Subject: Left hand for our small humanoids

Dear design office,

We equip university laboratories and technical colleges with humanoid robots 1.1 to 1.4 m tall, and buy by public tender. The next contract needs a five-fingered left hand, 500 a year. Bids are ranked on figures that we can check on a bench.

Each finger must bend on its own, and the thumb must swing as well as bend. Every finger presses with 10 N at its pad, and the thumb stands against all four, 40 N. Closed fingers carry a 15 kg bag, which we count as 1.1 N m at one knuckle. If the supply is cut, the hand must keep its hold. An empty hand closes in half a second, and should last a million grips.

The hand may weigh 400 g and be 175 mm long from the wrist's end face. The four open fingers may span 85 mm. The robot's forearm has no room left for any part of it.

The arm is 37 mm across and ends in a socket of 34 mm bore, 7 mm deep, with four radial M2.5 screws at 90 degrees, 3 mm from the hand's end face. In its middle is an eight-pole push-pull plug with a 12 mm body: 1 supply, 2 ground, 7 and 8 RS485. We supply 24 V and at most 48 W. Use is indoors, IP30.

College technicians do the repairs. They should change a damaged finger within an hour, with hand tools.

We aim at 2,800 euros a hand. We understand that you print, cast, mill, bend sheet, turn, grind and assemble electronics, and that your suppliers cover moulding, forging, gear cutting, springs, heat treatment, coating, motors and bearings.

Kind regards,
Purchasing, robotics teaching programme

The designer's answer:

## What the grip asks of each joint

The middle finger is the worst case: 33 mm from knuckle to middle joint and 37 mm on to the tip, with the pad's load 8 mm short of the tip. If one drive also curls the outer joint, it moves both. With the finger straight, the outer joint turns 1.29 times as fast as the knuckle, so 10 N needs 10 × (62 + 1.29 × 29) mm = 0.99 N m.

The thumb's 40 N acts 58.5 mm from its bending axis and 15 mm from its tip joint: 40 × (58.5 + 1.2 × 15) mm = 3.1 N m. The bag asks 1.1 N m of a knuckle. These last two loads have to be held, not moved.

## Six motors, all in the hand

| Question | Option | Outcome |
| --- | --- | --- |
| How many drives | one for each of eleven joints | five more at 18.5 g make 451.5 g; over 400 g |
| | tendons from the forearm | no room there |
| | **six, with links to the outer joints** | 359 g |
| How to hold | planetary gears and current | 1.35² × 3.6 = 6.6 W in each stalled winding, and the load drops when the supply is cut |
| | a brake on each motor | six more units to buy and fit |
| | **worm gears** | should hold without current, at the price of efficiency |
| Where the worm goes | behind the knuckle | 11.1 mm between centres and 5.3 mm of housing reach 16.4 mm back, where the skin lies about 10 mm back: a hump on every knuckle |
| | **in the palm, with push rods** | the knuckle stays slim |

The motors are 12 mm across and 24 mm long. Four lie lengthwise in the palm at a knuckle pitch of about 18 mm, which keeps the fingers within the 85 mm span. Each drive ends 49.6 mm below its knuckle, so the thumb's swing drive fits across the heel of the hand.

## From motor to knuckle

At the drivers' limit of 1.35 A a motor gives 2.58 mN m. Through the 36:1 planetary head (80%), the 30:1 worm (43%) and the cranks (1.15:1, 93%), that makes 1.02 N m. The middle finger needs 0.99, so there is almost no reserve.

The wheel turns 96 degrees for the knuckle's 80. At 45,000 rpm it runs at 250 degrees a second, so an empty finger closes in about 0.4 s.

The worm's lead angle is 4.0 degrees, and 4.8 in the thumb's bend. Greased steel on bronze should lock at that. Each worm runs in two bushes, and a thrust ball bearing passes a grip's thrust into the motor's nose. A floating hexagon gives the worm torque only, so the gearbox needs no output bearings.

Two 1 mm rods join the wheel to a bronze crank on the knuckle pin. A 2 mm dowel turns the finger: 1.1 N m at 6.3 mm is 175 N, or 56 MPa of shear.

The price aim decides that all four fingers share one housing, wheel, crank, worm and set of pins. Only segments, pads and links differ. All six worms start from one blank.

## One lever curls the fingertip

A crossed link runs from a fixed pin in front of the knuckle to a pin behind the middle joint. It pushes with up to 10 × 29 / 2.76 = 105 N. A small torsion spring opens the joint, so link, rods and teeth already rest on the flanks that a grip loads.

Room is short here. The outer segment's plastic fork has 1.15 mm round the link pin, and the middle link passes the edge of its window by about 0.2 mm. Paint and tolerances can use that up, so their sum has to be worked out.

## The thumb against four fingers

The bending wheel sees 3.1 N m at a 9 mm pitch radius, 340 N on the teeth. It therefore gets module 0.6 instead of 0.5, and bronze teeth thickened by 0.12 mm at the cost of the steel thread. The stress at their roots is still to be calculated.

A forked yoke holds this wheel on both sides. Its legs are only 1.8 and 1.7 mm thick between the thumb's cheeks. I estimate 380 MPa there, still to be tested, which aluminium would not bear a million times. The yoke is alloy steel.

The tip's link pulls hardest with the thumb fully bent, 40 × 15 / 3.15 = 190 N, and has to pass in front of the motor, so it stays slender.

## Skin, frame and wrist

One frame runs from wrist to knuckles and carries the drives, so the covers carry none of the drives' forces. A rubber bellows closes the thumb's root. The wrist flange has the 34 mm spigot, the 37 mm collar and the four M2.5 threads that the arm asks for.

| Pieces | Material | Process, and what it asks |
| --- | --- | --- |
| Frame, drive housings | aluminium 7075-T6 | milled; worm seats reamed in line from one side |
| Inner segments, thumb body, finger links | aluminium 7075-T6 | milled, so pockets have cutter radii |
| Wrist flange | aluminium 6061-T6 | turned, then milled |
| Outer segments, thumb tip | PA6-GF30 | injection moulded with drafted forks; pin holes reamed |
| Finger and thumb pads | silicone | moulded onto their segments |
| Back and palm covers | PC-ABS | injection moulded, opening front to back |
| Palm pad, bellows | CR rubber | pressed; the pad needs a slide, the bellows a core |
| Light ring | polycarbonate | turned from tube |
| Worms | 16MnCr5 | turned, hardened, journals ground |
| Wheels | phosphor bronze | gashed, then hobbed to a throat |
| Cranks, thumb link; bushes | phosphor bronze | milled; turned |
| Push rods | stainless 301 | laser cut, both eyes reamed in one jig |
| Finger springs | stainless 301 | wound |
| Pins, disc screws | stainless 420 | turned, hardened |
| Thumb yoke | 42CrMo4 | milled from tempered bar, blackened |
| Driver and light boards | FR4 | reflowed |

Bought parts are the gear motors, thrust bearings, shims, needle rollers, dowels, most screws, wrist socket, thermal pad and electronic parts. The gear motor with its floating socket is built to order: a supply risk, taken for its short length, that stays open until a maker commits to 3,000 a year.

## Wires

Every motor has one eight-core lead for its phases and encoder. All plugs sit on the back of one driver board. The thumb motor's lead passes over the swing axis in a slack loop. Supply and RS485 come up from the wrist socket through a notch in the frame.

## Building and repairing it

The thumb drive goes onto the frame first, then four complete finger modules with two M2 screws each. Flange, driver board, back cover, palm cover, palm pad and bellows follow.

To change a finger, the technician peels off the palm pad, takes off both covers, pulls one plug and undoes two screws. The gap between driver board and frame is only 1.6 mm, so the board may have to come off to let the plug through. The bellows is bonded to pad and thumb, so one of those bonds may have to be parted and renewed.

## Check against the brief

- **500 a year:** to be tested in a pilot run; moulds for skin and fingertips and machining for most of the rest suit that number.
- **Mass, 400 g:** met, 359 g.
- **Length, 175 mm:** met, 158 mm.
- **Finger span, 85 mm:** met, about 74 mm.
- **Nothing in the forearm:** met; nothing stands out past the end face, and the wrist socket ends 0.1 mm inside it.
- **Separate fingers, thumb swing and bend:** met; the thumb swings 60 degrees and bends 30.
- **10 N at each finger:** to be tested; 1.02 N m against 0.99 on the straight middle finger, with the spring and the link's friction not yet counted. The drive needs a higher gear ratio, for which the closing time has some room.
- **40 N on the thumb:** to be tested as a holding load. By its own motor the thumb presses with only 1.02 / 0.0765 = 13 N.
- **15 kg bag, 1.1 N m:** to be tested as a holding load. The drive cannot curl a finger against it.
- **Hold without supply:** to be tested, also under vibration. The worms lock only while friction stays above 0.07, and above 0.08 in the thumb's bend; if grease brings it lower, they need a smaller lead angle or a brake.
- **Half a second to close:** about 0.4 s by calculation; to be timed.
- **A million grips:** to be tested. The thumb's link, the thin plastic forks and the bronze teeth are the places to watch.
- **24 V, 48 W:** to be tested; six stalled windings take 6 × 6.56 = 39 W, which leaves 9 W for converter, bridges and logic. That is likely too little, so the controller must not stall all six at once. Turning under load at their limit they draw up to 6 × 9 × 1.35 = 73 W, so it must also cap their total power.
- **Wrist and plug:** met in nominal sizes and contacts; the spigot's fit in the 34 mm bore is to be tested. It is drawn at 34 mm too, and painted, so it must be turned smaller and masked.
- **IP30:** to be tested; the finger joints are open, and any gap that lets a 2.5 mm rod reach the inside must be narrowed.
- **Finger changed in an hour:** to be tested; the bonded rubber is the slow part, and its adhesive must be chosen to set in time.
- **2,800 euros:** not costed. Six equal motors, shared finger drives, one worm blank and moulded covers serve it, but suppliers' prices are needed first.

design.py (build123d, millimetres) builds the pieces and their assembly, and ends with product, the parts list, where each made piece names the folder of its shop programs. Its other words: bodies: what moves as one, the first standing still; joins: how the copies of a body hold; joints: a tree, each at 0 in the pose drawn; stops: copies that meet at the end of a range; loops: pins that close a linkage; couples: gears, screws, belts and cables; springs: their two ends; cables: drawn only; order: each copy with the way it comes from, and how far; show: about six seconds of the product at work; stands: false if it is held, hung or bolted down; mounted: what a wall, door or bench holds; slings: cloth or cord fast to two bodies; part_of: the larger machine; yearly: how many are made in a year; spec: the ratings, loads, sizes and flows of such a product; drives: what moves each axis; tools: tool points with their payload. Part 1 of 3:

FILE: design.py
"""Five-finger left robot hand: eleven joints, six of them driven through worm gears."""

import functools
import math
from bisect import bisect
from itertools import accumulate
from typing import NamedTuple

from build123d import *


# ---------------------------------------------------------------- fingers
# A finger's own frame: origin on the knuckle axis, x along that axis, y toward the back of the hand, z up the finger.


class Finger(NamedTuple):
    knuckle: tuple  # middle of the knuckle axis
    fan: float  # degrees toward the little finger
    roll: float  # degrees about its own length
    inner: float  # knuckle to middle joint
    outer: float  # middle joint to tip
    curl: float  # how far the tip stands toward the palm
    window_rise: float = 0  # its knuckle window is so much higher: the longest link swings furthest forward, and passes the edge by 0.2


FINGERS = {
    "Index": Finger((-26.7, 5.4, 84.8), -6.5, 6, 28.5, 33, 3),
    "Middle": Finger((-8.9, 6.2, 89.3), -2.4, 0, 33, 37, 5.5, window_rise=0.6),
    "Ring": Finger((9, 7.6, 88.6), 2, -3, 30, 34, 1),
    "Little": Finger((27, 5.6, 83.6), 6.6, -9, 26, 28, 2.6),
}
LEAN = 6.5  # of the open finger toward the palm
FINGER_RANGE, SWING_RANGE, BEND_RANGE = 80, (-20, 40), 30

# Sections across z: (z, half width, front, back, widest line, fullness in front, fullness behind).
INNER_ROOT = (-4.5, 7.7, -5.8, 8.9, 0.5, 3.4, 2.8)
INNER_END = (6.2, -5, 7.1, 0.5, 3.2, 2.8)
OUTER_ROOT = (6.1, -5, 7.1, 0.3, 3, 2.8)
# The fingertip, by distance from its end: (distance, half width, front, back, widest line, share of the curl).
FINGERTIP = [(17, 5.9, -4.5, 7.2, 0.9, 0.3), (12.5, 5.8, -5, 7.3, 1.4, 0.6), (9.5, 5.8, -5.5, 6.6, 1.1, 0.8), (6.5, 5.7, -5.6, 5.5, 0.6, 0.92), (4, 5.3, -5.1, 4.5, 0.2, 1),
             (2, 4.3, -4, 3.3, -0.2, 1), (0.8, 3, -2.8, 2.1, -0.4, 1), (0.2, 1.6, -1.6, 1.1, -0.4, 1), (0, 0.8, -1, 0.5, -0.4, 1)]
PAD_START, PAD_CORNER = 7, 2  # above the middle joint; radius
PAD_SEAM = (1, 2.3, -0.1)  # y of the pad's edge: at its start, 13 below the tip, and at the tip
PAD_PLUG = 3.2  # half width of the pad's plug
NAIL_WIDTH, NAIL_FROM, NAIL_TO, NAIL_SUNK = 7.4, 10.5, 1.6, 0.45
PRINT_PITCH, PRINT_GROOVE, PRINT_SPLAY = 1.15, 0.45, 10  # the pads' fingerprint grooves; how far the legs of their arches spread
WHORL_FROM, WHORL_HEART, RIB_PITCH = 19, 13.5, 0.95  # below a finger's tip; of the straight ribs under the whorl

PIVOT, PIN, PLAY, END_PLAY, LEAD_IN = 3, 2, 0.03, 0.1, 0.3  # pivot pins; link pins; running clearance round a pin and along it; chamfer of a seat
DISC_D, DISC_THICK, DISC_FLAT, DISC_HEX, DISC_SOCKET = 5.8, 0.8, 2.4, 1.3, 1  # the pivots' heads; the pin's has a flat so far from its axis
DISC_COLLAR, DISC_RELIEF, DISC_SHANK = 0.7, 1, 4.1  # under the head of the disc screw, M2
PIVOT_THREAD = DISC_SHANK - DISC_COLLAR + 0.7
BUSH_D, BUSH_LONG, BUSH_FLANGE, BUSH_PROUD, PRESS = 4, 1.85, (5, 0.4), 0.05, 0.02
PIN_SEAT, PIN_EYE = PIN - PRESS, PIN + PLAY  # the under- and oversize reamers for a 2 mm pin: pressed in, and running
BUSH_BORE = PIVOT + PRESS  # it closes by as much when the bush is pressed in
KNUCKLE_EAR, KNUCKLE_SPAN, KNUCKLE_ROOM = 3.5, 13.6, 5.15  # radius; between the discs; half the room between the ears
MIDDLE_EAR, MIDDLE_SPAN, MIDDLE_ROOM = 4.4, 10.8, 4.05
MIDDLE_FLOOR, MIDDLE_SLANT = 6.6, (2, 9, 4)  # the fork's floor under the middle joint; from which y to which it rises toward the back, and by how much
WINDOW_TOP, STEP_Z = 9, 6.3  # of the knuckle window; of the pocket for housing and crank
PASSAGE_STEP, PASSAGE_BACK, POCKET_BACK = (11.2, 13.4), 2, 7.1  # where the two halves of the link's passage overlap; y of the lower half's back, and of the pocket's
CLEVIS, CLEVIS_SLOT, CLEVIS_ROOF, TONGUE_Y = 3.9, 2.4, 4.6, 5.2  # the outer segment's fork
ANCHOR = (-3.8, -3.05)  # the coupling link's fixed pin, from the knuckle axis
LINK_PIN, LINK_BOSS = (2.1, -3.65), 2.15  # its other pin, from the middle joint; radius of the fork's cheeks round that pin
LINK_FORK, LINK_SLOT, LINK_NECK, LINK_EYE = 3.05, 2.05, 1.4, 1.75  # half widths; radius
LINK_BELLY, LINK_HOLLOW = (-1.6, -3.6, 2.85), (-3.55, -2.5, -2.55)  # (y, z, radius) from its upper pin: the neck is deep where it passes the spring
ANCHOR_D, ANCHOR_LONG = 4.4, 2 * LINK_SLOT - 0.15  # the bronze bush between the link's cheeks
PIN_HEAD, PIN_MARK, PIN_NECK, PIN_SHANK = (2.7, 0.5), 0.8, (2.2, 1.25), 9.4  # the anchor's headed pin; only its neck is pressed in
LINK_PIN_LONG = 7.8  # a stock needle, DIN 5402-3, as long as the fork is wide
SPRING_WIRE, SPRING_R, SPRING_TURNS, SPRING_PITCH, SPRING_LEGS, SPRING_SPLAY = 0.45, 1.9, 8, 0.5, (8.1, 6.3), 47.5
SPRING_LONG = SPRING_PITCH * (SPRING_TURNS + SPRING_SPLAY / 360)
SPRING_SEAT, SPRING_SEAT_OFF = 1.1, 0.22  # the hole for its leg; it is set off from the fork's cheek and toward the palm, so that the leg lies on its wall
SILL_DROP, SILL_SLOPE = 7.3, 30  # the middle window's edge, under its joint; its sill rises inward by so many degrees, so that the spring's other leg can't slip off

# ---------------------------------------------------------------- the worm drives
# A worm's frame: origin in its middle, z along it, the motor toward -z, the wheel toward +y.


class Gearing(NamedTuple):
    """A single-start worm and its sector. The lead angle is under 5 degrees, so it locks itself."""
    module: float
    worm_d: float  # the worm's pitch diameter
    teeth: int  # of the whole wheel
    kept: int  # in the sector
    shift: float = 0  # of the wheel's profile, in modules
    thicker: float = 0  # the bronze teeth are so much thicker, and the steel thread thinner

    @property
    def lead(self):
        return math.pi * self.module

    @property
    def centres(self):
        return (self.worm_d + self.module * self.teeth) / 2 + self.shift * self.module


FINGER_GEAR, SWING_GEAR = Gearing(0.5, 7.2, 30, 10), Gearing(0.5, 7.2, 32, 9)
BEND_GEAR = Gearing(0.6, 7.2, 30, 7, 1 / 3, 0.12)
WORM_TIP, WORM_ROOT, WORM_LONG, GEAR_PLAY = 8.2, 5.95, 6.4, 0.02  # every worm is cut from the same blank
WHEEL_WIDE, WHEEL_HUB, THROAT = 4, 2.6, 3.1  # radius of the hub, and of the hollow round the worm's axis
WHEEL_RIM, THROAT_WRAP = 0.1, 0.9  # the rims stand so much higher than the throat; share of the worm's curve that the teeth follow
GASH_STOCK = 0.12  # on each flank of the straight gaps that are cut before the throat: they relieve the teeth's ends, and carry the grease
WORM_SHOULDER, WORM_FACES, WORM_END, WORM_TAIL, WORM_BORE = 5.8, (-4.2, 3.8), 5.7, 7, 8.5
WORM_HEX = (2.5, 2.8)  # across and long: it floats in the gearbox's socket, and so gives that neither thrust nor side load
WORM_BUSH_D, WORM_BUSH_LONG = 5, 2  # the far bush; the one at the motor's end is as long, and fills the worm's bore
THRUST_D, THRUST_HIGH, SHIM_BORE, SHIM = 8, 3.5, 4, 0.2  # F3-8M; the shim is picked to leave the worm its running play
MOTOR_D, MOTOR_LONG, MOTOR_CAP, NOSE_D, NOSE_PITCH, NOSE_LONG, BARREL_WALL = 12, 24, (8, 2), 9, 0.5, 2.7, 5.3  # the cap is a hexagon for a socket wrench
CARRIER_D, CARRIER_LIP = 5, (3.6, 0.4)  # the hub of the gearbox's last planet carrier; bore and thickness of the lip that keeps it in
NOSE_TIP = WORM_FACES[0] - THRUST_HIGH - SHIM - WORM_BUSH_LONG
MOTOR_FACE, WORM_START = NOSE_LONG - NOSE_TIP, NOSE_TIP - WORM_HEX[1]
MOTOR_END, MOTOR_ROOM = MOTOR_FACE + MOTOR_LONG, MOTOR_D + 0.2
WINDOW_FLOORS = ((3.5, -6.4), (5.5, -8.9))  # (y, lowest z) of the two steps that open a barrel to its wheel
WHEEL_AT = (7.8, -13)  # a finger's wheel, from its knuckle axis
WORM_AT = (WHEEL_AT[0] - FINGER_GEAR.centres, WHEEL_AT[1])
WHEEL_CRANK, WHEEL_CRANK_ANGLE, KNUCKLE_CRANK, KNUCKLE_CRANK_ANGLE = 4.5, 228, 5.2, -40
ROD_THICK, ROD_EYE, ROD_PIN, ROD_SPAN = 1, 1.9, 2.5, WHEEL_WIDE + END_PLAY  # two rods and two pins are pressed together like a chain's outer link
CRANK_DOWEL_Y, CRANK_BACK, CRANK_EYE, CRANK_HEEL = 5, POCKET_BACK - 0.15, 2.05, 1.1  # the dowel stands 1.5 diameters from the link's passage and from the finger's back
HOUSING_HALF, HOUSING_WIDE, HOUSING_ROOM, HOUSING_BACK, HOUSING_BEVEL = 5, 5.5, 3.2, 5.6, 2.3  # half widths at the cheeks, round the motor's thread, and inside
HOUSING_FRONT, HOUSING_STEP, AXLE_END = WORM_AT[0] - BARREL_WALL, -18, 4.5
HOUSING_SEAT, HOUSING_SCREWS, HOUSING_GRIP = (-30.4, -22), (3.2, -27.3), 2.2  # where it lies on the frame; x and z of its two screws; their heads above the seat

# ---------------------------------------------------------------- palm
SEAM_Y = 5  # where the back cover meets the palm cover and the pad
WRIST_Z = 11.3
# Sections: (z, thumb side, little finger's side, front, back, widest line, fullness in front, fullness behind, ball of the thumb).
PALM = [(WRIST_Z - 1, -18.2, 18.2, -18.4, 18.4, 0, 2, 2, 0), (14.5, -19.9, 20.2, -18.3, 18.5, 1.2, 2.1, 2.05, 0.4), (19, -22.2, 23.4, -17, 18.5, 3.2, 2.3, 2.1, 2),
        (25, -24.6, 26.9, -14.4, 18.4, 4.5, 2.7, 2.2, 5), (33, -27, 30, -11.3, 18.2, 4.5, 3.5, 2.3, 7), (43, -29.8, 32.5, -8.8, 18.1, 4.5, 4.5, 2.5, 6),
        (52, -32.3, 33.9, -7.7, 18.3, 4.5, 5, 3, 2), (60, -33.2, 34.5, -7.2, 18, 4.5, 5, 3.2, 0), (68, -33.6, 34.6, -6.8, 16.4, 4.5, 5, 3.1, 0),
        (74, -33.7, 34.3, -5.6, 13.8, 4.5, 4.5, 3, 0), (79, -33.9, 34.2, -2.4, 10.6, 4.5, 4, 3, 0), (85, -34.3, 34.7, 1, 9, 4.5, 4, 3, 0), (94, -35, 35.4, 1.5, 8.6, 4.5, 4, 3, 0)]
BALL_X, BALL_SPREAD = -15, 14
# The ridge that runs into each finger, from its knuckle axis: (z, half width, front, back).
KNUCKLE_RIDGE = [(-45, 9, -5, 5), (-34, 9, -8, 9), (-24, 8.8, -10, 11.2), (-13, 8.4, -11.2, 12.8), (-6, 8, -9.6, 12.2), (-1, 7.7, -7.6, 10.7), (3, 7.5, -6.5, 8.5), (12, 7.4, -6, 6)]
RIDGE_FULL, RIDGE_BLEND = 2.7, 2.6
WALL, DRAFT = 1.1, 0.018  # of the covers and of the palm pad
MOUTH = [(-16, -7.6), (-7.5, -5.8, 8), (2.8, -3.5, 4), (5.3, 1.3, 3), (10, 3.1), (16, 4)]  # the covers' edge under a finger, (y, z) from its knuckle axis
WEBS, WEB_SLIT = [(-17.2, 78), (0, 80.4), (17.4, 77.5)], 1.8  # (x, z) of the slits' ends between the fingers
PAD_EDGE = [(-40, 68.5), (-31, 69.5, 5), (-26, 72.6, 8), (-17, 73.8, 10), (-9, 77.4, 12), (3, 76.5, 30), (12, 77, 18), (21, 73.3, 22), (33, 71.4, 9), (40, 70)]
PAD_FLANK = [(SEAM_Y + 1, 58.6), (SEAM_Y - 0.9, 59), (SEAM_Y - 1.3, 68.6, 8), (-7, 73.5)]  # (y, z) of the pad's edge on both sides of the palm
CREASES = [[(-9.5, 74), (-0.5, 69), (10.5, 63.5), (21, 60.5), (27, 59.3), (31.5, 59)],
           [(-30, 67.5), (-18, 66.7), (-8, 63.7), (3.5, 57.3), (12, 51), (18.5, 45.7), (24.5, 39), (28, 33)],
           [(-30, 62.8), (-17, 62.6), (-7.5, 59.3), (-1, 54.8), (5.5, 47.5), (10, 39), (12.5, 31), (14.6, 23), (15.5, 16.5)]]
CREASE_D, PIMPLE_D, PIMPLE_HIGH, PIMPLE_PITCH = 0.9, 1.3, 0.35, 2.7
PIMPLES_FROM = [(14, -6), (25, -4.5), (35, -4.5), (45, -5.5), (52, -10), (57, -17), (60, -30), (80, -30)]  # (z, x): the ball of the thumb is smooth
THUMB_GATE = [(-45, 10), (-5, 10), (-5, 23, 3), (-1.5, 28, 3), (-1.5, 49, 6), (-13, 57.5, 6), (-45, 57.5)]  # the palm cover's opening
PALM_COVER_FROM, PALM_COVER_SLANT, POST_END_D = 15.8, (-12, 6), 4.15  # its lower edge rises from that y to the seam
POST_BOSS = (7, 1, 2.4)  # round each countersink: across, and how far under the screw's head it starts to narrow and meets the post
PALM_POSTS, BACK_BOSSES = [(-16, 64.6), (16.1, 64.6), (5.3, 18.1)], [(-16.1, 69.7), (16.7, 69.7), (-5.1, 18.1)]  # (x, z)
GATE_POST, GATE_POST_D = (0.2, 72), 1.3  # (x, z): the back cover is filled through a post that ends free between the two middle housings

# ---------------------------------------------------------------- wrist, frame and boards
SPIGOT_D, SPIGOT_LONG, COLLAR_D, RING_Z, RING_HIGH, RING_BORE = 34, 7, 37, 10.1, 1.1, 31.6
RADIAL_Z, NOTCH_WIDE, NOTCH_DEEP, WRIST_SCREW_R = 3, 5.2, 1.8, 13.6
FLANGE_FLOOR, FLANGE_BORE, LEDGE_Z, LEDGE_D, POST_D = (1.6, 3.6), 22.4, 8.8, 31.4, 4.2
SOCKET_D, SOCKET_TAIL = 12, 13.5  # M12 x 1 push-pull socket
FOOT_D, FOOT_TOP, FOOT_HOLE, POSTS_TOP = 33.2, 15.5, 12, WRIST_Z + 0.6  # the frame's foot; the flange's four posts are keyed into it
FRAME_FRONT, FRAME_BACK = 7.9, ((13.1, 26), (14.6, 40))  # y; (y, z) between which the rails deepen
RAILS_X, WINDOW_X, WINDOW_Z, WIRE_NOTCH = (-17.5, 18), (-13.3, 14), (21, 57.8), (2.3, 18.6)  # the notch's half width and floor
BAR_ENDS, RING_PAD = ((-24, 13), (24.5, 13)), ((1.5, 14.5), 15.8, 65)  # (from x, y) of the bar's thinner ends; x, y and upper end behind the ring finger
TABS_FROM, TAB_BACK, SILL_SEATS, COVER_SCREW = 66.5, 10.4, (9.9, 11.7), 6.5  # z and y of the tabs for the back cover; y under its lowest screw and boss; the screws' length
SWING_SCREWS, SWING_DOWELS, SWING_SUNK = [(-10, -2.2), (-13.2, 2.3)], [(-13.3, -4.6), (-9.9, 4.6)], 1.9
DOWEL_SLOT = (2.3, PIN_EYE)  # the front dowel's slot in the frame points at the rear one, which stands in a reamed hole
BOARD_X, BOARD_Y, BOARD_Z, BOARD_THICK, BOARD_SCREWS, LUG = (-11.7, 12.4), 12.2, (21.3, 57.5), 1, [(-7.7, 23.3), (8.4, 23.3), (0.3, 55.3)], 1.9
# (x, z) of the sockets' mouths on the back of the driver board. The motors' look outward, and the wrist's looks down
MOTOR_SOCKETS, WRIST_SOCKET = [(-8.7, 40.9), (-8.7, 51.1), (9.4, 51.1), (9.4, 40.9), (9.4, 30.7), (-8.7, 30.7)], (0.35, 23.6)
CONVERTER_AT, CONVERTER_SIDE, CONVERTER_HIGH, HEAT_PAD = (0.75, 34), 6, 1, 1  # the 9 V converter, and the pad that takes its heat to the frame
LIGHT_PADS = [(8.6, -1), (8.6, 1)]
LIGHT_BOARD_D, LIGHT_BOARD_HOLE, LIGHT_BOARD_THICK, LIGHT_SCREW_R = 31, 13, 0.8, 13.2

# ---------------------------------------------------------------- thumb
# The thumb's own frame: origin in the middle of the tip joint, x along that joint, y toward the nail, z along the thumb.
THUMB_JOINT = (-56.5, -44, 59)
THUMB_HEADING, THUMB_RISE, THUMB_ROLL = 49, 30, 18
THUMB_BODY = [(-33, 7, -5.6, 9.2, 2, 2.4, 2.2), (-22, 7.1, -6, 9.3, 1.7, 2.5, 2.3), (-15, 8.7, -7.3, 9.7, 1, 2.4, 2.4), (-11, 9.1, -7.5, 9.9, 1, 2.4, 2.4), (-5, 9.2, -7, 9.9, 1, 2.6, 2.4), (0, 9.1, -6.6, 9.2, 1, 2.8, 2.4), (5, 8.9, -6.2, 8.2, 1, 2.8, 2.4)]
THUMB_TIP = [(-6, 8.7, -7, 9.4, -1.2, 3, 2.5), (3, 9, -7.9, 8.6, -1.2, 3, 2.5), (8, 9, -8.4, 7.5, -1.1, 2.6, 2.4), (13, 8.5, -8, 6.5, -0.5, 2.3, 2.3), (17, 7.6, -6.7, 5.9, 0.1, 2.2, 2.2), (20.5, 6.2, -4.6, 5.1, 0.6, 2.1, 2.1),
             (23, 4.6, -2.6, 4.3, 1, 2.1, 2.1), (24.6, 2.9, -0.7, 3.3, 1.2, 2, 2), (25.3, 1.5, 0.4, 2.5, 1.3, 2, 2), (25.5, 0.7, 0.9, 2.1, 1.3, 2, 2)]
THUMB_EAR, THUMB_SPAN, THUMB_ROOM, THUMB_CLEVIS, THUMB_SLOT = 4.9, 17.6, 6.2, 6.05, 3.8
THUMB_PAD = [(-12, 5.6), (-0.7, 7.1, 1.5), (1.8, 26.5)]  # (y, z) of the pad's edge
THUMB_WHORL = (7.6, 11.5, 25, 1.3)  # z of its base, its heart and its top; pitch
THUMB_LINK_PIN, THUMB_LINK_BOSS, TIP_PIN_LONG = (-3.4, 0.95), -2.45, 11.8
THUMB_MOTOR_Y, BEND_FLOOR, BEND_REACH = 2, 3.2, 7.4  # the wheel's window: its floor from the worm's axis, its end from the worm's middle
BEND_AT = (THUMB_MOTOR_Y - BEND_GEAR.centres, -43.5)  # the bending axis
THUMB_CRANK, THUMB_ANCHOR_ANGLE, THUMB_HUB, BEND_HUB = 4.4, BEND_RANGE / 2, 3.2, 2.9  # the pin in a thumb wheel; radii round the swing's and the bend's bushes
ANCHOR_TIP, ANCHOR_EYE = 1.5, 1.3  # that pin's thin end, and the radius of the link's eye on it, which has to pass in front of the motor
ANCHOR_TAIL = 1  # the eye is so much longer behind its pin
FORK_X, FORK_EYE, FORK_DEEP, FORK_ROOT, FORK_BEVEL = (-2.8, -1, WHEEL_WIDE / 2, 3.7), 2.6, 6.7, -4.6, (5.5, 0.5)  # the yoke's two legs; their bevel's start below the axis, and slope
BEND_KEY, KEY_EYE, BEND_NOOK = (0, -4.6), 1.9, (4.4, -7.2, 3.1)  # from the bending axis: the dowel that holds its wheel, and the hollow beside it
BEND_SEAT, BEND_PIN_HEAD, KEEPER = PIVOT - PLAY - PRESS / 2, (4.2, 0.5), (3, 4, 0.5)  # a light press; length and head of the M2 screw in the pin's end
THUMB_CHEEK = BUSH_LONG - BUSH_FLANGE[1]
THUMB_CHEEKS = (FORK_X[0] - END_PLAY - THUMB_CHEEK, FORK_X[0] - END_PLAY, FORK_X[3] + END_PLAY, FORK_X[3] + END_PLAY + THUMB_CHEEK)  # slim, to pass the pad's collar
THUMB_LINK_X, THUMB_LINK_KNEE, THUMB_PASSAGE = (FORK_X[2] + END_PLAY, FORK_X[3]), -20, -15  # the link bends below the bellows' cuff
THUMB_LINK_HOLLOW = (8, 4)  # how far under its upper pin the link's back meets the shank, and in what radius: below the root of the boss
SWING_AT, SWING_Z, YOKE_TOP, SWING_CHEEK = (-15, -10), 26.5, 41.5, 2.8  # the swing axis; height of its worm
SWING_FOOT, SWING_POST, YOKE_ARM, YOKE_HEEL = ((-15.8, -7.5), -7), (-5.7, -2.4), 5.2, (6.2, 1.6)  # x and front; x; height; reach and radius
SWING_RIB, SWING_HAUNCH = (7, 11, 8), 4  # the rib behind the post: reach, height and radius at its foot; radius under the upper arm
SWING_SHAFT_HEAD = (4.6, 0.6)
SWING_PIN_ANGLE = -90 - THUMB_HEADING - sum(SWING_RANGE) / 2  # from the thumb's heading: it faces the worm in the middle of the swing
# The bellows' frame: x out along the thumb's heading, y toward the palm's front, z up. Each ring: its top (x, z), its bottom (x, z), its half width in front
# and behind, and its tuck. Behind the thumb, where the wall has to pay out most, the valleys are tucked so far under the ribs
BELLOWS_AT, BELLOWS_HEADING = (-23.8, -10.8, 0.2), 47
BELLOWS = [((4.8, 51.7), (7.7, 17), 13.4, 13.4, 0.4), ((5.1, 54), (8.2, 15.3), 14.7, 14.7, 0), ((6, 55), (9, 14.7), 15.3, 15.4, 0), ((8.8, 55.3), (14.6, 17.4), 14.8, 15.2, 0), ((9.8, 54.6), (15.7, 18.9), 14, 14.4, 0),
           ((10.4, 52.7), (15.9, 21.9), 12, 11.6, -2.6), ((14.9, 53.8), (21.3, 25.9), 11.4, 11.2, 1.5),
           ((15, 56.2), (22.5, 24.7), 13.1, 13.5, 0), ((16, 57.3), (23.7, 24.4), 13.7, 14.2, 0), ((18, 57.7), (26.8, 26.5), 13.4, 14, 0), ((19, 57), (27.5, 28), 12.6, 13.3, 0),
           ((19.7, 55), (27.4, 30.8), 10.8, 11, -2), ((23.5, 56.3), (32.2, 35.5), 10.3, 11, 0.9),
           ((23.5, 58.8), (33.2, 34.4), 11.9, 12.7, 0), ((24.4, 59.9), (34.5, 34.1), 12.4, 13.2, 0), ((26.5, 60.2), (37.3, 36.5), 12.2, 13, 0), ((27.5, 59.8), (37.9, 38), 11.5, 12.3, 0)]
FIRST_RIB = (6, 2.3)  # its rings, and their fullness above, where the bend joint lies
CUFF_FROM, CUFF_TO, BELLOWS_WALL, TUCK_AT = -16.5, -11.3, 0.9, 300  # the tucks are deepest so many degrees from the bottom, by way of the front
BELLOWS_LAP = 3.5  # its wide end reaches so far into the collar
# The pad's collar round the thumb, in the bellows' frame: (x, bottom, top, back, front, fullness below, fullness above). Its shoulders clear the bend joint at both ends of the swing.
COLLAR = [(0.4, 12.3, 54, -15.1, 15.9, 2.1, 3), (-3, 12.4, 54.8, -15.1, 16.4, 2.1, 3), (-7, 12.2, 56, -14.6, 17.1, 2.2, 2.6), (-12, 13, 55, -13, 17.8, 2.2, 2.2), (-19, 17, 48, -10, 17.5, 2.2, 2.2)]
# (x, z) where the collar runs out into the palm's front, every 15 degrees from its bottom to past its top.
COLLAR_FOOT = [(-14.5, 12), (-10.5, 12.8), (-7, 15), (-4, 18.5), (-1.5, 23), (1, 28.5), (3, 34.5), (3.5, 40.5), (2, 46.5), (-1, 52), (-5.5, 57), (-12, 60.5), (-20, 61), (-26.5, 58.5), (-30, 54)]


# ---------------------------------------------------------------- drawing helpers

def smooth(rows, at):
    """The row at that value of its first column, on curves through the given rows that never overshoot."""
    k = min(max(bisect([r[0] for r in rows], at) - 1, 0), len(rows) - 2)
    step = rows[k + 1][0] - rows[k][0]
    t = min(max((at - rows[k][0]) / step, 0), 1)

    def slope(i, c):
        rates = [(b[c] - a[c]) / (b[0] - a[0]) for a, b in zip(rows[max(i - 1, 0):i + 1], rows[max(i - 1, 0) + 1:i + 2])]
        p, q = rates[0], rates[-1]
        return 2 * p * q / (p + q) if p * q > 0 else 0

    return [(1 + 2 * t) * (1 - t) ** 2 * a + t * (1 - t) ** 2 * step * slope(k, c) + t * t * (3 - 2 * t) * b + t * t * (t - 1) * step * slope(k + 1, c)
            for c, (a, b) in enumerate(zip(rows[k], rows[k + 1]))]


def spaced(points, count):
    """count + 1 points at even steps along a line of points."""
    run = [0, *accumulate(math.dist(a, b) for a, b in zip(points, points[1:]))]
    out = []
    for s in (run[-1] * k / count for k in range(count + 1)):
        i = min(bisect(run, s) - 1, len(points) - 2)
        t = (s - run[i]) / (run[i + 1] - run[i])
        out.append(tuple(a + (b - a) * t for a, b in zip(points[i], points[i + 1])))
    return out


def arch(u, full):
    """Height of a rounded section, from 1 in its middle to 0 at u = -1 and 1."""
    return max(1 - abs(u) ** full, 0) ** (1 / full)


def half_section(row, side, draft=0.03):
    """Points over the front (-1) or back (1) of a section, which leans in from its widest line by the draft."""
    z, half, front, back, mid, *full = row
    high, power = (back - mid, full[1]) if side > 0 else (front - mid, full[0])
    turns = [k * math.pi / 200 for k in range(201)]
    rise = [math.sin(t) ** (2 / power) if 0 < k < 200 else 0 for k, t in enumerate(turns)]
    return [((half - draft * abs(high) * r) * math.copysign(abs(math.cos(t)) ** (2 / power), math.cos(t)), mid + high * r, z) for t, r in zip(turns, rise)]


def section(front, back):
    """A closed outline through two rows of points with the same ends."""
    return Wire([Edge.make_spline([Vector(p) for p in side], parameters=list(range(len(side)))) for side in (front, back)])


def limb(rows, steps=16):
    """A smooth solid along z through rows of sections."""
    run = [0, *accumulate(math.hypot(b[0] - a[0], b[1] - a[1]) for a, b in zip(rows, rows[1:]))]
    table = [(s, *r) for s, r in zip(run, rows)]
    even = [smooth(table, run[-1] * k / steps)[1:] for k in range(steps + 1)]
    return Solid.make_loft([section(*(spaced(half_section(r, side), 14) for side in (-1, 1))) for r in even])


def outline(corners):
    """A face through corners (u, v) or (u, v, radius)."""
    edges, ends = [], []
    for a, b, c in zip(corners[-1:] + corners[:-1], corners, corners[1:] + corners[:1]):
        p = Vector(b[:2])
        if len(b) < 3 or not b[2]:
            ends.append((p, p))
            continue
        back, on = (Vector(a[:2]) - p).normalized(), (Vector(c[:2]) - p).normalized()
        half = math.acos(back.dot(on)) / 2
        ends.append((p + back * (b[2] / math.tan(half)), p + on * (b[2] / math.tan(half))))
        edges.append(Edge.make_three_point_arc(ends[-1][0], p + (back + on).normalized() * (b[2] / math.sin(half) - b[2]), ends[-1][1]))
    edges += [Edge.make_line(a[1], b[0]) for a, b in zip(ends, ends[1:] + ends[:1]) if (a[1] - b[0]).length > 1e-6]
    return Face(Wire(edges))


def belt(circles):
    """A face whose edge runs anticlockwise round circles (u, v, radius). A negative radius is a hollow, none a corner."""
    circles = [(*c, 0)[:3] for c in circles]
    lines = []
    for a, b in zip(circles, circles[1:] + circles[:1]):
        way = math.atan2(b[1] - a[1], b[0] - a[0]) - math.acos((a[2] - b[2]) / math.dist(a[:2], b[:2]))
        lines.append((way, *(Vector(c[0] + c[2] * math.cos(way), c[1] + c[2] * math.sin(way)) for c in (a, b))))
    edges = [Edge.make_line(p, q) for _, p, q in lines]
    for (u, v, r), come, go in zip(circles, lines[-1:] + lines[:-1], lines):
        if r:
            way = come[0] + math.copysign(math.copysign(1, r) * (go[0] - come[0]) % math.tau, r) / 2
            edges.append(Edge.make_three_point_arc(come[2], (u + r * math.cos(way), v + r * math.sin(way)), go[1]))
    return Face(Wire(edges))


def prism(face, axis, start, end):
    """That face drawn out along an axis. Its u and v are y and z along "x", x and z along "y", x and y along "z"."""
    plane, way = {"x": (Plane.YZ, Vector(1, 0, 0)), "y": (Plane.XZ, Vector(0, 1, 0)), "z": (Plane.XY, Vector(0, 0, 1))}[axis]
    return Solid.extrude((plane * face).translate(way * start), way * (end - start))


def block(x, y, z):
    """A box between two values along each axis."""
    return Solid.make_box(x[1] - x[0], y[1] - y[0], z[1] - z[0], Plane((x[0], y[0], z[0])))


def rod(d, start, end):
    """A cylinder from one point to another."""
    way = Vector(end) - Vector(start)
    return Solid.make_cylinder(d / 2, way.length, Plane(start, z_dir=way))


def cut(*tools):
    """Takes these solids from the piece that is being built."""
    add(list(tools), mode=Mode.SUBTRACT)


def spot(place, point):
    """Where a point of that frame lies."""
    return tuple((place * Pos(point)).position)


def way(place, direction):
    """Where a direction of that frame points."""
    return tuple(Vector(spot(place, direction)) - place.position)


def turned(point, degrees, about=(0, 0)):
    """A point (y, z) turned about x."""
    a, u, v = math.radians(degrees), point[0] - about[0], point[1] - about[1]
    return (about[0] + u * math.cos(a) - v * math.sin(a), about[1] + u * math.sin(a) + v * math.cos(a))


def polar(radius, degrees, about=(0, 0)):
    return turned((about[0] + radius, about[1]), degrees, about)


def rounded_box(u, v, radius):
    return outline([(u[0], v[0], radius), (u[1], v[0], radius), (u[1], v[1], radius), (u[0], v[1], radius)])


def turned_about_z(profile):
    """A solid of revolution through corners (radius, z)."""
    return Solid.revolve(Plane.XZ * outline(profile), 360, Axis.Z)


def wedge(half, y, z, lean):
    """A block whose sides are drafted for a mould that opens along y: half is its half width at y = 0."""
    left, right = ([(side * (half + lean * v), v) for v in y] for side in (-1, 1))
    return prism(outline([left[0], right[0], right[1], left[1]]), "z", *z)


def drafted(corners_at, *places):
    """A solid along y through outlines (x, z) that depend on y."""
    return Solid.make_loft([(Plane.XZ.offset(-y) * outline(corners_at(y))).outer_wire() for y in places], ruled=True)


def bead(points, d, toward):
    """A round cord along a curve through these points; its seam looks toward that direction."""
    path = Edge.make_spline([Vector(p) for p in points], parameters=list(range(len(points))))
    rings = []
    for p in points:
        along = path.tangent_at(Vector(p))
        rings.append(Wire.make_circle(d / 2, Plane(p, x_dir=along.cross(Vector(toward)).cross(along), z_dir=along)))
    return Solid.make_loft(rings)


class Bore(NamedTuple):
    """A drilled hole. One with tap is threaded so deep; sink is the diameter of its 90 degree lead-in or countersink, and all there is of one without depth."""
    at: tuple
    along: tuple
    d: float
    depth: float
    ream: bool = False
    tap: float = 0
    tap_depth: float = 0
    pitch: float = 0
    sink: float = 0
    flat: bool = False


def tapped(at, along, size, thread, depth=None, sink=0):
    pitch = {1.6: 0.35, 2: 0.4, 2.5: 0.45}[size]
    return Bore(at, along, round(size - pitch, 2), depth or thread + 2.5 * pitch, tap=size, tap_depth=thread, pitch=pitch, sink=sink)


def drill(bores):
    """Takes these holes from the piece that is being built."""
    for b in bores:
        mouth = b.tap or b.d
        start = [(0, -0.5), (b.sink / 2, -0.5), (b.sink / 2, 0), (mouth / 2, (b.sink - mouth) / 2)] if b.sink else [(0, -0.5), (mouth / 2, -0.5)]
        thread = [(b.tap / 2, b.tap_depth), (b.d / 2, b.tap_depth)] if b.tap else []
        end = [(b.d / 2, b.depth), (0, b.depth + (0 if b.flat else 0.18 * b.d))] if b.depth else [(0, b.sink / 2)]
        cut(Plane(b.at, z_dir=b.along) * turned_about_z([*start, *thread, *end]))


def moved(bores, place):
    return [b._replace(at=spot(place, b.at), along=way(place, b.along)) for b in bores]


def across(point, half, d, **how):
    """A hole along x through a piece that is twice half wide."""
    return Bore((half, *point), (-1, 0, 0), d, 2 * half + 1.2, **how)


def disc_seat(point, span):
    """The flat recess for a pivot's disc screw, on the -x side."""
    return Bore((-span / 2 - 1.5, *point), (1, 0, 0), DISC_D + 0.2, 1.5, flat=True)


def keyed_seat(point, span, side):
    """The recess for a pivot pin's head, on the +x side. Its flat lies above (1) or below (-1), and keeps the pin from turning."""
    flat = Pos(0, side * (DISC_FLAT + END_PLAY + 1)) * Face.make_rect(DISC_D + 1, 2)
    return prism(Pos(point) * (Face(Wire.make_circle(DISC_D / 2 + 0.1)) - flat).face(), "x", span / 2, span / 2 + 2)


def pivot_bore(point, span):
    """Both ears, reamed in line, and the lead-in on the screw's side."""
    return [across(point, span / 2, PIVOT, ream=True, sink=PIVOT + 2 * LEAD_IN), Bore((-span / 2, *point), (1, 0, 0), PIVOT, 0, sink=PIVOT + 0.4)]


def bush_seats(start, end):
    """Seats for two flanged bushes, reamed in line from one outer face to the other."""
    d, high = BUSH_FLANGE
    along, sunk = (Vector(end) - Vector(start)).normalized(), high - BUSH_PROUD
    mouth = BUSH_D + 2 * (LEAD_IN + sunk)
    return [Bore(start, tuple(along), d + 0.1, sunk, flat=True), Bore(start, tuple(along), BUSH_D, math.dist(start, end) + 1.2, ream=True, sink=mouth),
            Bore(end, tuple(-along), d + 0.1, sunk, flat=True), Bore(end, tuple(-along), BUSH_D, 0, sink=mouth)]


# ---------------------------------------------------------------- frames

def module(f):
    return Pos(f.knuckle) * Rot(0, f.fan, 0) * Rot(0, 0, f.roll)


def inner_frame(f):
    return module(f) * Rot(LEAN, 0, 0)


def outer_frame(f):
    return inner_frame(f) * Pos(0, 0, f.inner)


THUMB = Pos(THUMB_JOINT) * Rot(0, 0, THUMB_HEADING + 90) * Rot(THUMB_RISE - 90, 0, 0) * Rot(0, 0, -THUMB_ROLL)
BELLOWS_FRAME = Pos(BELLOWS_AT) * Rot(0, 0, BELLOWS_HEADING + 180)
YOKE = Pos(*SWING_AT, 0) * Rot(0, 0, THUMB_HEADING + 180)
HUB, IN_BELLOWS = THUMB.inverse() * YOKE, BELLOWS_FRAME.inverse() * THUMB
FINGER_WORM = Pos(0, *WORM_AT)
BEND_WORM = Pos(0, THUMB_MOTOR_Y, BEND_AT[1]) * Rot(180, 0, 0)
SWING_WORM = Pos(SWING_AT[0], SWING_AT[1] + SWING_GEAR.centres, SWING_Z) * Rot(180, 0, 0) * Rot(0, -90, 0)
ALONG_X = Rot(0, 0, 90) * Rot(90, 0, 0)  # lays a piece's z along x, and its x along y
WHEEL_PIN = polar(WHEEL_CRANK, WHEEL_CRANK_ANGLE, WHEEL_AT)
CRANK_PIN = polar(KNUCKLE_CRANK, KNUCKLE_CRANK_ANGLE)
ROD_LONG = math.dist(WHEEL_PIN, CRANK_PIN)
THUMB_ANCHOR = polar(THUMB_CRANK, THUMB_ANCHOR_ANGLE, BEND_AT)
SWING_PIN = polar(THUMB_CRANK, SWING_PIN_ANGLE)
SWING_ENDS = (SWING_Z - BARREL_WALL, YOKE_TOP + END_PLAY + SWING_CHEEK)
YOKE_FOOT = SWING_Z + WHEEL_WIDE / 2
HEAT_PAD_Y = BOARD_Y - CONVERTER_HIGH - HEAT_PAD
SOCKET_PINS = [polar(1.9, -60 + 360 * k / 7) for k in range(7)]
WRIST_SCREWS = [polar(WRIST_SCREW_R, a) for a in range(45, 360, 90)]


# ---------------------------------------------------------------- the skin

def inner_rows(f):
    return [INNER_ROOT, (f.inner, *INNER_END), (f.inner + 5, *OUTER_ROOT)]


def outer_rows(f):
    tip = [(f.outer - d, half, front - f.curl * share, back - f.curl * share, mid - f.curl * share, 2.3, 2.4) for d, half, front, back, mid, share in FINGERTIP]
    return [(-7, *OUTER_ROOT), (PAD_START - 2, *OUTER_ROOT), *tip]


def palm_y(x, z, side):
    """The palm's front (-1) or back (1) at x and z: its own rounded section, blended with the four ridges."""
    _, x0, x1, front, back, mid, full_front, full_back, ball = smooth(PALM, z)
    u = (2 * x - x0 - x1) / (x1 - x0)
    high = (back - mid) * arch(u, full_back) if side > 0 else (mid - front + ball * math.exp(-((x - BALL_X) / BALL_SPREAD) ** 2)) * arch(u, full_front)
    for f in FINGERS.values():
        _, half, *faces = smooth(KNUCKLE_RIDGE, z - f.knuckle[2])
        top = f.knuckle[1] + faces[side > 0] - mid
        middle = ridge_x(f, z) - top * math.sin(math.radians(f.roll)) * 0.5
        low, far = max(middle - half, x0), min(middle + half, x1)
        if z - f.knuckle[2] > KNUCKLE_RIDGE[0][0]:
            ridge = side * top * arch((2 * x - low - far) / (far - low), RIDGE_FULL)
            blend = min(RIDGE_BLEND, 0.4 * max(high, ridge)) + 1e-9
            high = max(high, ridge) + max(blend - abs(high - ridge), 0) ** 2 / (4 * blend)
    return mid + side * high


def ridge_x(f, z):
    return f.knuckle[0] + (z - f.knuckle[2]) * math.tan(math.radians(f.fan))


@functools.cache
def palm_points(z, side):
    """Points over one side of the palm's section, in the same order on every section: crests and valleys of the ridges among them."""
    _, x0, x1, *_ = smooth(PALM, z)
    narrow = min((x1 - x0) / 62, 1)
    crests = [ridge_x(f, z) * narrow for f in FINGERS.values()]
    marks = [x0, *(x for a, b in zip(crests, crests[1:]) for x in (a, (a + b) / 2)), crests[-1], x1]
    points = []
    for k, (a, b) in enumerate(zip(marks, marks[1:])):
        xs = [a + (b - a) * (1 - math.cos(math.pi * i / 40)) / 2 for i in range(41)]
        points += spaced([(x, palm_y(x, z, side)) for x in xs], 7 if k in (0, 7) else 5)[bool(k):]
    mid = smooth(PALM, z)[5]
    return [(x0, mid), *points[1:-1], (x1, mid)]


@functools.cache
def palm_body(inside=0.0):
    """The solid palm, or what lies so far inside its skin."""
    low, high, count = PALM[0][0] - inside / 10, PALM[-1][0] + inside / 10, 26
    wires = []
    for z in (low + (high - low) * k / count for k in range(count + 1)):
        halves = []
        for side in (-1, 1):
            here, under, over = (palm_points(z + dz, side) for dz in (0, -1, 1))
            row = []
            for i, (x, y) in enumerate(here):
                a, b = here[max(i - 1, 0)], here[min(i + 1, len(here) - 1)]
                out = Vector(a[1] - b[1], b[0] - a[0]).normalized() * side if 0 < i < len(here) - 1 else Vector(1 if i else -1, 0)
                slope = (Vector(over[i]) - Vector(under[i])).dot(out) / 2
                row.append(tuple(Vector(x, y, z) - out * inside * math.hypot(1, min(abs(slope), 0.7))))
            halves.append(row)
        wires.append(section(*halves))
    return Solid.make_loft(wires)


def oval(centre, down, front, back, full=(2, 2)):
    """Points every 15 degrees round an oval, from its bottom by way of its front. full: below and above its middle."""
    points = []
    for k in range(24):
        cos, sin = (round(f(k * math.pi / 12), 9) for f in (math.cos, math.sin))
        power = 2 / full[cos < 0]
        points.append(Vector(centre) + Vector(down) * math.copysign(abs(cos) ** power, cos) + Vector(front if sin > 0 else back) * abs(sin) ** power)
    return points


def ring(points):
    return Wire([Edge.make_spline(points, periodic=True, parameters=list(range(len(points) + 1)))])


def collar_oval(x, inside=0.0):
    """In the bellows' frame: the plain collar's section at that x, or so far inside it."""
    _, low, high, back, front, *full = smooth([(-x, *rest) for x, *rest in COLLAR], -x)
    half = (front - back) / 2 - inside
    return oval((x, (back + front) / 2, (low + high) / 2), (0, 0, (low - high) / 2 + inside), (0, half, 0), (0, -half, 0), full)


def collar_body(inside):
    """What lies so far inside the plain collar."""
    start, end = COLLAR[0][0] + inside / 2, COLLAR[-1][0] + inside
    return BELLOWS_FRAME * Solid.make_loft([ring(collar_oval(start + (end - start) * k / 6, inside)) for k in range(7)])


@functools.cache
def ball_of_thumb():
    """The collar's outside. It bends round the corner where the plain collar would meet the palm, and ends just under the skin."""
    lines = []
    for k, line in enumerate(zip(*(collar_oval(COLLAR[0][0] - step / 4) for step in range(64)))):
        plain = [Vector(spot(BELLOWS_FRAME, p)) for p in line]
        if k < len(COLLAR_FOOT):
            x, z = COLLAR_FOOT[k]
            corner, foot = next(i for i, p in enumerate(plain) if i > 4 and p.Y > palm_y(p.X, p.Z, -1) - 0.2), Vector(x, palm_y(x, z, -1) + 0.5, z)
        else:
            corner = min(14 * (k - len(COLLAR_FOOT)) + 18, 46)
            foot = plain[corner + 10]
        lines.append(Edge.make_bezier(plain[0], plain[corner // 2] * 3 - plain[0] - plain[corner], plain[corner], foot))
    rings = [ring([line @ (k / 5) for line in lines]) for k in range(6)]
    heart = ring([Vector(-12, 0, 34) + (line @ 0 - spot(BELLOWS_FRAME, (0, 0, 33))) * 0.15 for line in lines])
    return Solid(Shell([Face(rings[0]), *Shell.make_loft(rings).faces(), *Shell.make_loft([rings[-1], heart], ruled=True).faces(), Face(heart)])).fix()


def bellows_ends(inside):
    """The two ovals of the lap that is bonded inside the pad's collar, and the two of the cuff on the thumb."""
    cuff, more = [], BELLOWS_WALL - inside
    for z in (CUFF_FROM, CUFF_TO):
        _, half, front, back, *_ = smooth(THUMB_BODY, z)
        axes = (0, (back - front) / 2 + more, 0), (-half - more, 0, 0), (half + more, 0, 0)
        cuff.append(oval(spot(IN_BELLOWS, (0, (front + back) / 2, z)), *(way(IN_BELLOWS, v) for v in axes), (2.4, 2.4)))
    return [collar_oval(COLLAR[0][0] - depth, WALL + inside) for depth in (BELLOWS_LAP, 0)], cuff

def bellows_ovals():
    """The outside, from lap to cuff."""
    (lap, cuff), folds = bellows_ends(0), []
    for i, ((x1, z1), (x0, z0), front, back, tuck) in enumerate(BELLOWS):
        points = oval(((x0 + x1) / 2, 0, (z0 + z1) / 2), ((x0 - x1) / 2, 0, (z0 - z1) / 2), (0, front, 0), (0, -back, 0), (2, FIRST_RIB[1] if i < FIRST_RIB[0] else 2))
        along = Vector(z1 - z0, 0, x0 - x1).normalized() * tuck
        folds.append([p + along * math.cos(math.radians(15 * k - TUCK_AT) / 2) ** 4 for k, p in enumerate(points)])
    return [*lap, *folds, *cuff]


def bellows_rings():
    return [ring(points) for points in bellows_ovals()]


def bellows_room(past=1):
    """The bellows' inside, and so far past both of its ends. An even wall follows each fold, and is blunt behind each valley."""
    outside, ((first, _), (_, last)), folds = bellows_ovals(), bellows_ends(BELLOWS_WALL), []
    for before, here, after, valley in zip(outside, outside[1:], outside[2:], [False, *(tuck != 0 for *_, tuck in BELLOWS), True]):
        corners = []
        for k, p in enumerate(here):
            a, b = (step.cross(here[(k + 1) % 24] - here[k - 1]).normalized() for step in (p - before[k], after[k] - p))
            inward = [a, (a + b).normalized(), b] if valley else [a, b]
            corners.append([p + (u + v) * (BELLOWS_WALL / (1 + u.dot(v))) for u, v in zip(inward, inward[1:])])
        folds += map(list, zip(*corners))
    start, end = ([[p + out * d for p in points] for d in (0.1, past)] for points, out in ((first, Vector(-1, 0, 0)), (last, Vector(way(IN_BELLOWS, (0, 0, 1))))))
    return Solid.make_loft([ring(points) for points in (*start[::-1], *folds, *end)], ruled=True)


def whorl(base, heart, top, pitch):
    """Lines of points (x, z): nested arches about the heart, whose legs spread down to the base."""
    lines = []
    for r in (pitch * (k + 0.7) for k in range(int((top - heart) / pitch))):
        crown = [polar(r, a, (0, heart)) for a in range(PRINT_SPLAY, 181 - PRINT_SPLAY, 5)]
        x = crown[0][0] + (crown[0][1] - base) * math.tan(math.radians(PRINT_SPLAY))
        lines.append([(x, base), *crown, (-x, base)])
    return lines


def fingerprint(body, rows, lines):
    """Grooves where these lines (x, z) fall on the front of a fingertip."""
    face = min(body.faces().filter_by(GeomType.BSPLINE), key=lambda f: f.center().Y)
    grooves = []
    for line in lines:
        points = [tuple(face.find_intersection_points(Axis((x, -20, z), (0, 1, 0)))[0][0]) for x, z in spaced(line, 90) if abs(x) < smooth(rows, z)[1] - 0.18]
        grooves.append(bead(spaced(points, 18), PRINT_GROOVE, (0, -1, 0)))
    return grooves


# ---------------------------------------------------------------- finger segments

def inner_bores(f):
    return [disc_seat((0, 0), KNUCKLE_SPAN), disc_seat((0, f.inner), MIDDLE_SPAN), *pivot_bore((0, 0), KNUCKLE_SPAN), *pivot_bore((0, f.inner), MIDDLE_SPAN),
            Bore((0, CRANK_DOWEL_Y, STEP_Z), (0, 0, 1), PIN, 3.7, ream=True, sink=PIN + 2 * LEAD_IN)]


def inner_blank(f):
    top, floor, (start, end, rise) = f.inner, f.inner - MIDDLE_FLOOR, MIDDLE_SLANT
    with BuildPart() as part:
        add(limb(inner_rows(f), 6))
        side = belt([(0, 0, KNUCKLE_EAR), (7.6, -1.3, -3.2), (11, 2.9), (11, top - 4.8), (0, top, MIDDLE_EAR), (-7, top - 9), (-7, WINDOW_TOP + 2)])
        add(prism(side, "x", -10, 10), mode=Mode.INTERSECT)
        # Room for the housing's cheeks and the crank, and the knuckle window.
        cut(prism(rounded_box((-KNUCKLE_ROOM, KNUCKLE_ROOM), (-10, POCKET_BACK), 2.6), "z", -6, STEP_Z))
        cut(prism(rounded_box((-KNUCKLE_ROOM + 0.01, KNUCKLE_ROOM - 0.01), (-6, WINDOW_TOP + f.window_rise), 3), "y", -10, -2.6))
        # The link's passage
        cut(prism(rounded_box((-3.95, 3.95), (-4.45, PASSAGE_BACK), 2.1), "z", 0, PASSAGE_STEP[1]))
        cut(prism(rounded_box((-3.6, 3.6), (-3.6, 5.5), 2.6), "z", PASSAGE_STEP[0], top + 6))
        # The fork for the outer segment.
        cut(prism(outline([(-8, top - 5.7), (-1, top - 5.7), (-1, floor), (start, floor, 6), (end, floor + rise), (end, top + 6), (-8, top + 6)]), "x", -MIDDLE_ROOM, MIDDLE_ROOM))
        window = Pos(0, INNER_END[1], 0) * (Plane.XZ * rounded_box((-MIDDLE_ROOM + 0.01, MIDDLE_ROOM - 0.01), (top - SILL_DROP, top), 1.8))
        inward = Vector(0, 1, math.tan(math.radians(SILL_SLOPE)))
        cut(Solid.extrude(window.translate(-inward), 5 * inward))
        # Room for the outer segment's cheeks behind the sill
        cut(prism(outline([(-MIDDLE_ROOM, -3.1, 1.6), (MIDDLE_ROOM, -3.1, 1.6), (MIDDLE_ROOM, 0), (-MIDDLE_ROOM, 0)]), "z", floor, top))
        cut(keyed_seat((0, 0), KNUCKLE_SPAN, 1), keyed_seat((0, top), MIDDLE_SPAN, -1))
    return part.part


def inner_segment(f):
    with BuildPart() as part:
        add(inner_blank(f))
        drill(inner_bores(f))
    return part.part


@functools.cache
def outer_body(f):
    return limb(outer_rows(f), 24)


def pad_seam(f):
    """Corners (y, z) of the line between pad and outer segment."""
    start, middle, tip = PAD_SEAM
    return [(start, PAD_START), (middle - 0.55 * f.curl, f.outer - 13), (tip - f.curl - 0.2, f.outer + 1)]


def pad_plug(f):
    """The pocket in the outer segment, which the pad fills."""
    (y0, _), (y1, z1), (y2, z2) = pad_seam(f)
    end = f.outer - 6.5
    floor = [(y0 + 4.2, PAD_START + 1.1), (y1 + 3.2, z1 + 0.5), (y1 + (y2 - y1) * (end - z1) / (z2 - z1) + 1.9, end)]
    side = outline([(-12, PAD_START + 0.8), *((y, z, 0.8) for y, z in floor), (-12, end + 1)])
    return prism(side, "x", -5, 5) & wedge(PAD_PLUG, (-13, 8), (0, f.outer), -0.05)


def pad_zone(f):
    start, middle, tip = pad_seam(f)
    return prism(outline([(-20, PAD_START - 0.3), (*start, PAD_CORNER), (*middle, 20), tip, (-20, f.outer + 1)]), "x", -10, 10).fuse(pad_plug(f))


def nail(body, y, z, wide):
    """What is taken from a fingertip's back to show its nail."""
    edge = Solid.make_loft([(Plane.XZ.offset(-v) * rounded_box((-wide / 2 - k, wide / 2 + k), (z[0] - k, z[1] + k), 0.42 * wide + k)).outer_wire() for v, k in ((y, -0.1), (y + 10, 0.4))])
    return edge - body.translate((0, -NAIL_SUNK, 0))


def cheek_reliefs(profile, half):
    """Both sides of a fork, cut back to that half width with draft."""
    return prism(profile, "x", -12, 12) - wedge(half - 0.06, (-15, 15), (-15, 15), 0.012)


def outer_bores():
    return [across((0, 0), CLEVIS, PIVOT, ream=True, sink=PIVOT + 2 * LEAD_IN), across(LINK_PIN, CLEVIS, PIN_SEAT, ream=True, sink=PIN + 2 * LEAD_IN),
            Bore((SPRING_LONG / 2 - SPRING_SEAT_OFF, SPRING_R - SPRING_SEAT_OFF, CLEVIS_ROOF), (0, 0, 1), SPRING_SEAT, 2)]


def outer_blank(f):
    body = outer_body(f)
    with BuildPart() as part:
        add(body)
        cut(pad_zone(f), *nail(body, -f.curl, (f.outer - NAIL_FROM, f.outer - NAIL_TO), NAIL_WIDTH).solids())
        fork = belt([(-1.5, -2.6, 2.7), (*LINK_PIN, LINK_BOSS), (9, -2), (9, 6), (-7, 6), (-5.4, 5.4)])
        cut(block((-10, 10), (-10, 10), (-10, 5.9)) - prism(fork, "x", -11, 11))
        cut(*cheek_reliefs(outline([(-8, 6), (1.3, 5.5, 4), (9, -2.2), (9, -9), (-8, -9)]), CLEVIS).solids())
        cut(prism(outline([(-9, -9), (TONGUE_Y, -9), (TONGUE_Y, CLEVIS_ROOF - 0.1, 1), (-9, CLEVIS_ROOF + 0.1)]), "x", -4, 4) & wedge(CLEVIS_SLOT + 0.06, (-10, 10), (-10, 10), -0.012))
    return part.part


def outer_segment(f):
    with BuildPart() as part:
        add(outer_blank(f))
        drill(outer_bores())
    return part.part


def pad_grooves(f):
    base, half = f.outer - WHORL_FROM, OUTER_ROOT[0]
    ribs = [[(half, z), (-half, z)] for z in (base - k * RIB_PITCH for k in range(1, int((base - PAD_START) / RIB_PITCH)))]
    return fingerprint(outer_body(f), outer_rows(f), ribs + whorl(base, f.outer - WHORL_HEART, f.outer, PRINT_PITCH))


def finger_pad(f):
    with BuildPart() as part:
        add(outer_body(f))
        add(pad_zone(f), mode=Mode.INTERSECT)
        cut(*pad_grooves(f))
    return part.part


def link_pins(f):
    return turned(ANCHOR, -LEAN), (LINK_PIN[0], f.inner + LINK_PIN[1])


def link_bores(f):
    low, high = link_pins(f)
    return [across(low, LINK_FORK, PIN, ream=True, sink=PIN + 0.4), across(high, LINK_NECK, PIN_EYE, ream=True, sink=PIN + 0.4)]


def link_blank(f):
    """It is anchored in front of the knuckle, and pushes the outer segment round as the finger bends."""
    low, high = link_pins(f)
    belly, hollow = ((high[0] + y, high[1] + z, r) for y, z, r in (LINK_BELLY, LINK_HOLLOW))
    with BuildPart() as part:
        side = belt([(*low, ANCHOR_D / 2), (0.1, 0.2, -2.65), belly, (*high, LINK_EYE), hollow])
        add(prism(side, "x", -LINK_FORK, LINK_FORK))
        taper = [(LINK_FORK + 0.5, -8), (LINK_FORK + 0.5, -2.2), (LINK_NECK, WINDOW_TOP, 8), (LINK_NECK, f.inner)]
        add(prism(outline(taper + [(-x, *rest) for x, *rest in reversed(taper)]), "y", -10, 10), mode=Mode.INTERSECT)
        cut(prism(rounded_box((-LINK_SLOT, LINK_SLOT), (-9, low[1] + ANCHOR_D / 2 + 0.7), 1.1), "y", -10, 10))
    return part.part


def coupling_link(f):
    with BuildPart() as part:
        add(link_blank(f))
        drill(link_bores(f))
    return part.part


def spring_path():
    """From the leg that lies on the sill of the inner segment's window to the one that sticks in the outer segment."""
    coil = Pos(-SPRING_LONG / 2, 0, 0) * ALONG_X * Rot(0, 0, -SPRING_SPLAY) * Edge.make_helix(SPRING_PITCH, SPRING_LONG, SPRING_R)
    first, last = (Vector(0, *tuple(coil % end)[1:]).normalized() * leg for end, leg in enumerate(SPRING_LEGS))
    return Wire([Edge.make_line(coil @ 0 - first, coil @ 0), coil, Edge.make_line(coil @ 1, coil @ 1 + last)])


def make_finger_spring():
    """Opens the finger, and so holds link, rods and teeth on the flanks that a grip loads: there is no play to cross at a touch."""
    path = spring_path()
    with BuildPart() as part:
        add(Solid.sweep(Face(Wire.make_circle(SPRING_WIRE / 2, Plane(path @ 0, z_dir=path % 0))), path))
    return part.part


# ---------------------------------------------------------------- pins and bushes

def sleeve(outside, bore, long, edge):
    """A ring along z, centred, with its outer edges chamfered."""
    r, h = outside / 2, long / 2
    return turned_about_z([(bore / 2, -h), (r - edge, -h), (r, edge - h), (r, h - edge), (r - edge, h), (bore / 2, h)])


def lead_end(d, z, side):
    """Corners (radius, z) of a pin's end at that z, which tapers toward -z (-1) or +z (1)."""
    return [(d / 2 - LEAD_IN / 2, z), (d / 2, z - side * LEAD_IN)][::-side]


def disc_head(z):
    """Corners (radius, z) of a pivot's head, whose underside is at that z."""
    r, top = DISC_D / 2, z + DISC_THICK
    return [(r, z), (r, top - 0.2), (r - 0.2, top)]


def pivot_thread(span):
    return tapped((0, 0, DISC_COLLAR - span / 2), (0, 0, 1), 2, PIVOT_THREAD)


def pivot_profile(span):
    r, end = (PIVOT - PLAY) / 2, DISC_COLLAR - span / 2
    return [(0, end), *lead_end(2 * r, end, -1), (r, span / 2), *disc_head(span / 2), (0, span / 2 + DISC_THICK)]


def pivot_pin(span):
    """Its head is keyed in one ear. The disc screw is drawn tight on its end, so that it does not pinch the joint."""
    with BuildPart() as part:
        add(turned_about_z(pivot_profile(span)))
        cut(block((-DISC_D, DISC_D), (DISC_FLAT, DISC_D), (0, span)))
        with BuildSketch(Plane.XY.offset(span / 2 + DISC_THICK)):
            RegularPolygon(DISC_HEX / 2, 6, major_radius=False)
        extrude(amount=-DISC_SOCKET, mode=Mode.SUBTRACT)
        drill([pivot_thread(span)])
    return part.part


def make_disc_screw():
    r, neck = (PIVOT - PLAY) / 2, DISC_COLLAR + DISC_RELIEF
    with BuildPart() as part:
        add(turned_about_z([(0, -DISC_SHANK), (0.75, -DISC_SHANK), (1, 0.25 - DISC_SHANK), (1, -neck), (0.75, -neck), (0.75, -DISC_COLLAR), (r, -DISC_COLLAR), (r, 0), *disc_head(0), (0, DISC_THICK)]))
        with BuildSketch(Plane.XY.offset(DISC_THICK)):
            RegularPolygon(DISC_HEX / 2, 6, major_radius=False)
        extrude(amount=-DISC_SOCKET, mode=Mode.SUBTRACT)
    return part.part


def joint_bush_profile():
    """The flange's outer face is z = 0."""
    (d, high), seat = BUSH_FLANGE, BUSH_D + PRESS
    return [*lead_end(seat, -BUSH_LONG, -1), (seat / 2, -high), (d / 2, -high), (d / 2, 0)]


def make_joint_bush():
    with BuildPart() as part:
        add(turned_about_z([(BUSH_BORE / 2, -BUSH_LONG), *joint_bush_profile(), (BUSH_BORE / 2, 0)]))
    return part.part


def make_worm_bush():
    with BuildPart() as part:
        add(sleeve(WORM_BUSH_D + PRESS, BUSH_BORE, WORM_BUSH_LONG, LEAD_IN))
    return part.part


def make_motor_bush():
    """The worm's second bearing. It slides into the reamed bore, and passes the thrust on to the shim and the motor's nose."""
    with BuildPart() as part:
        add(sleeve(WORM_BORE - PRESS, PIVOT, WORM_BUSH_LONG, LEAD_IN / 2))
    return part.part


def make_anchor_bush():
    with BuildPart() as part:
        add(sleeve(ANCHOR_D, PIN, ANCHOR_LONG, 0.2))
    return part.part
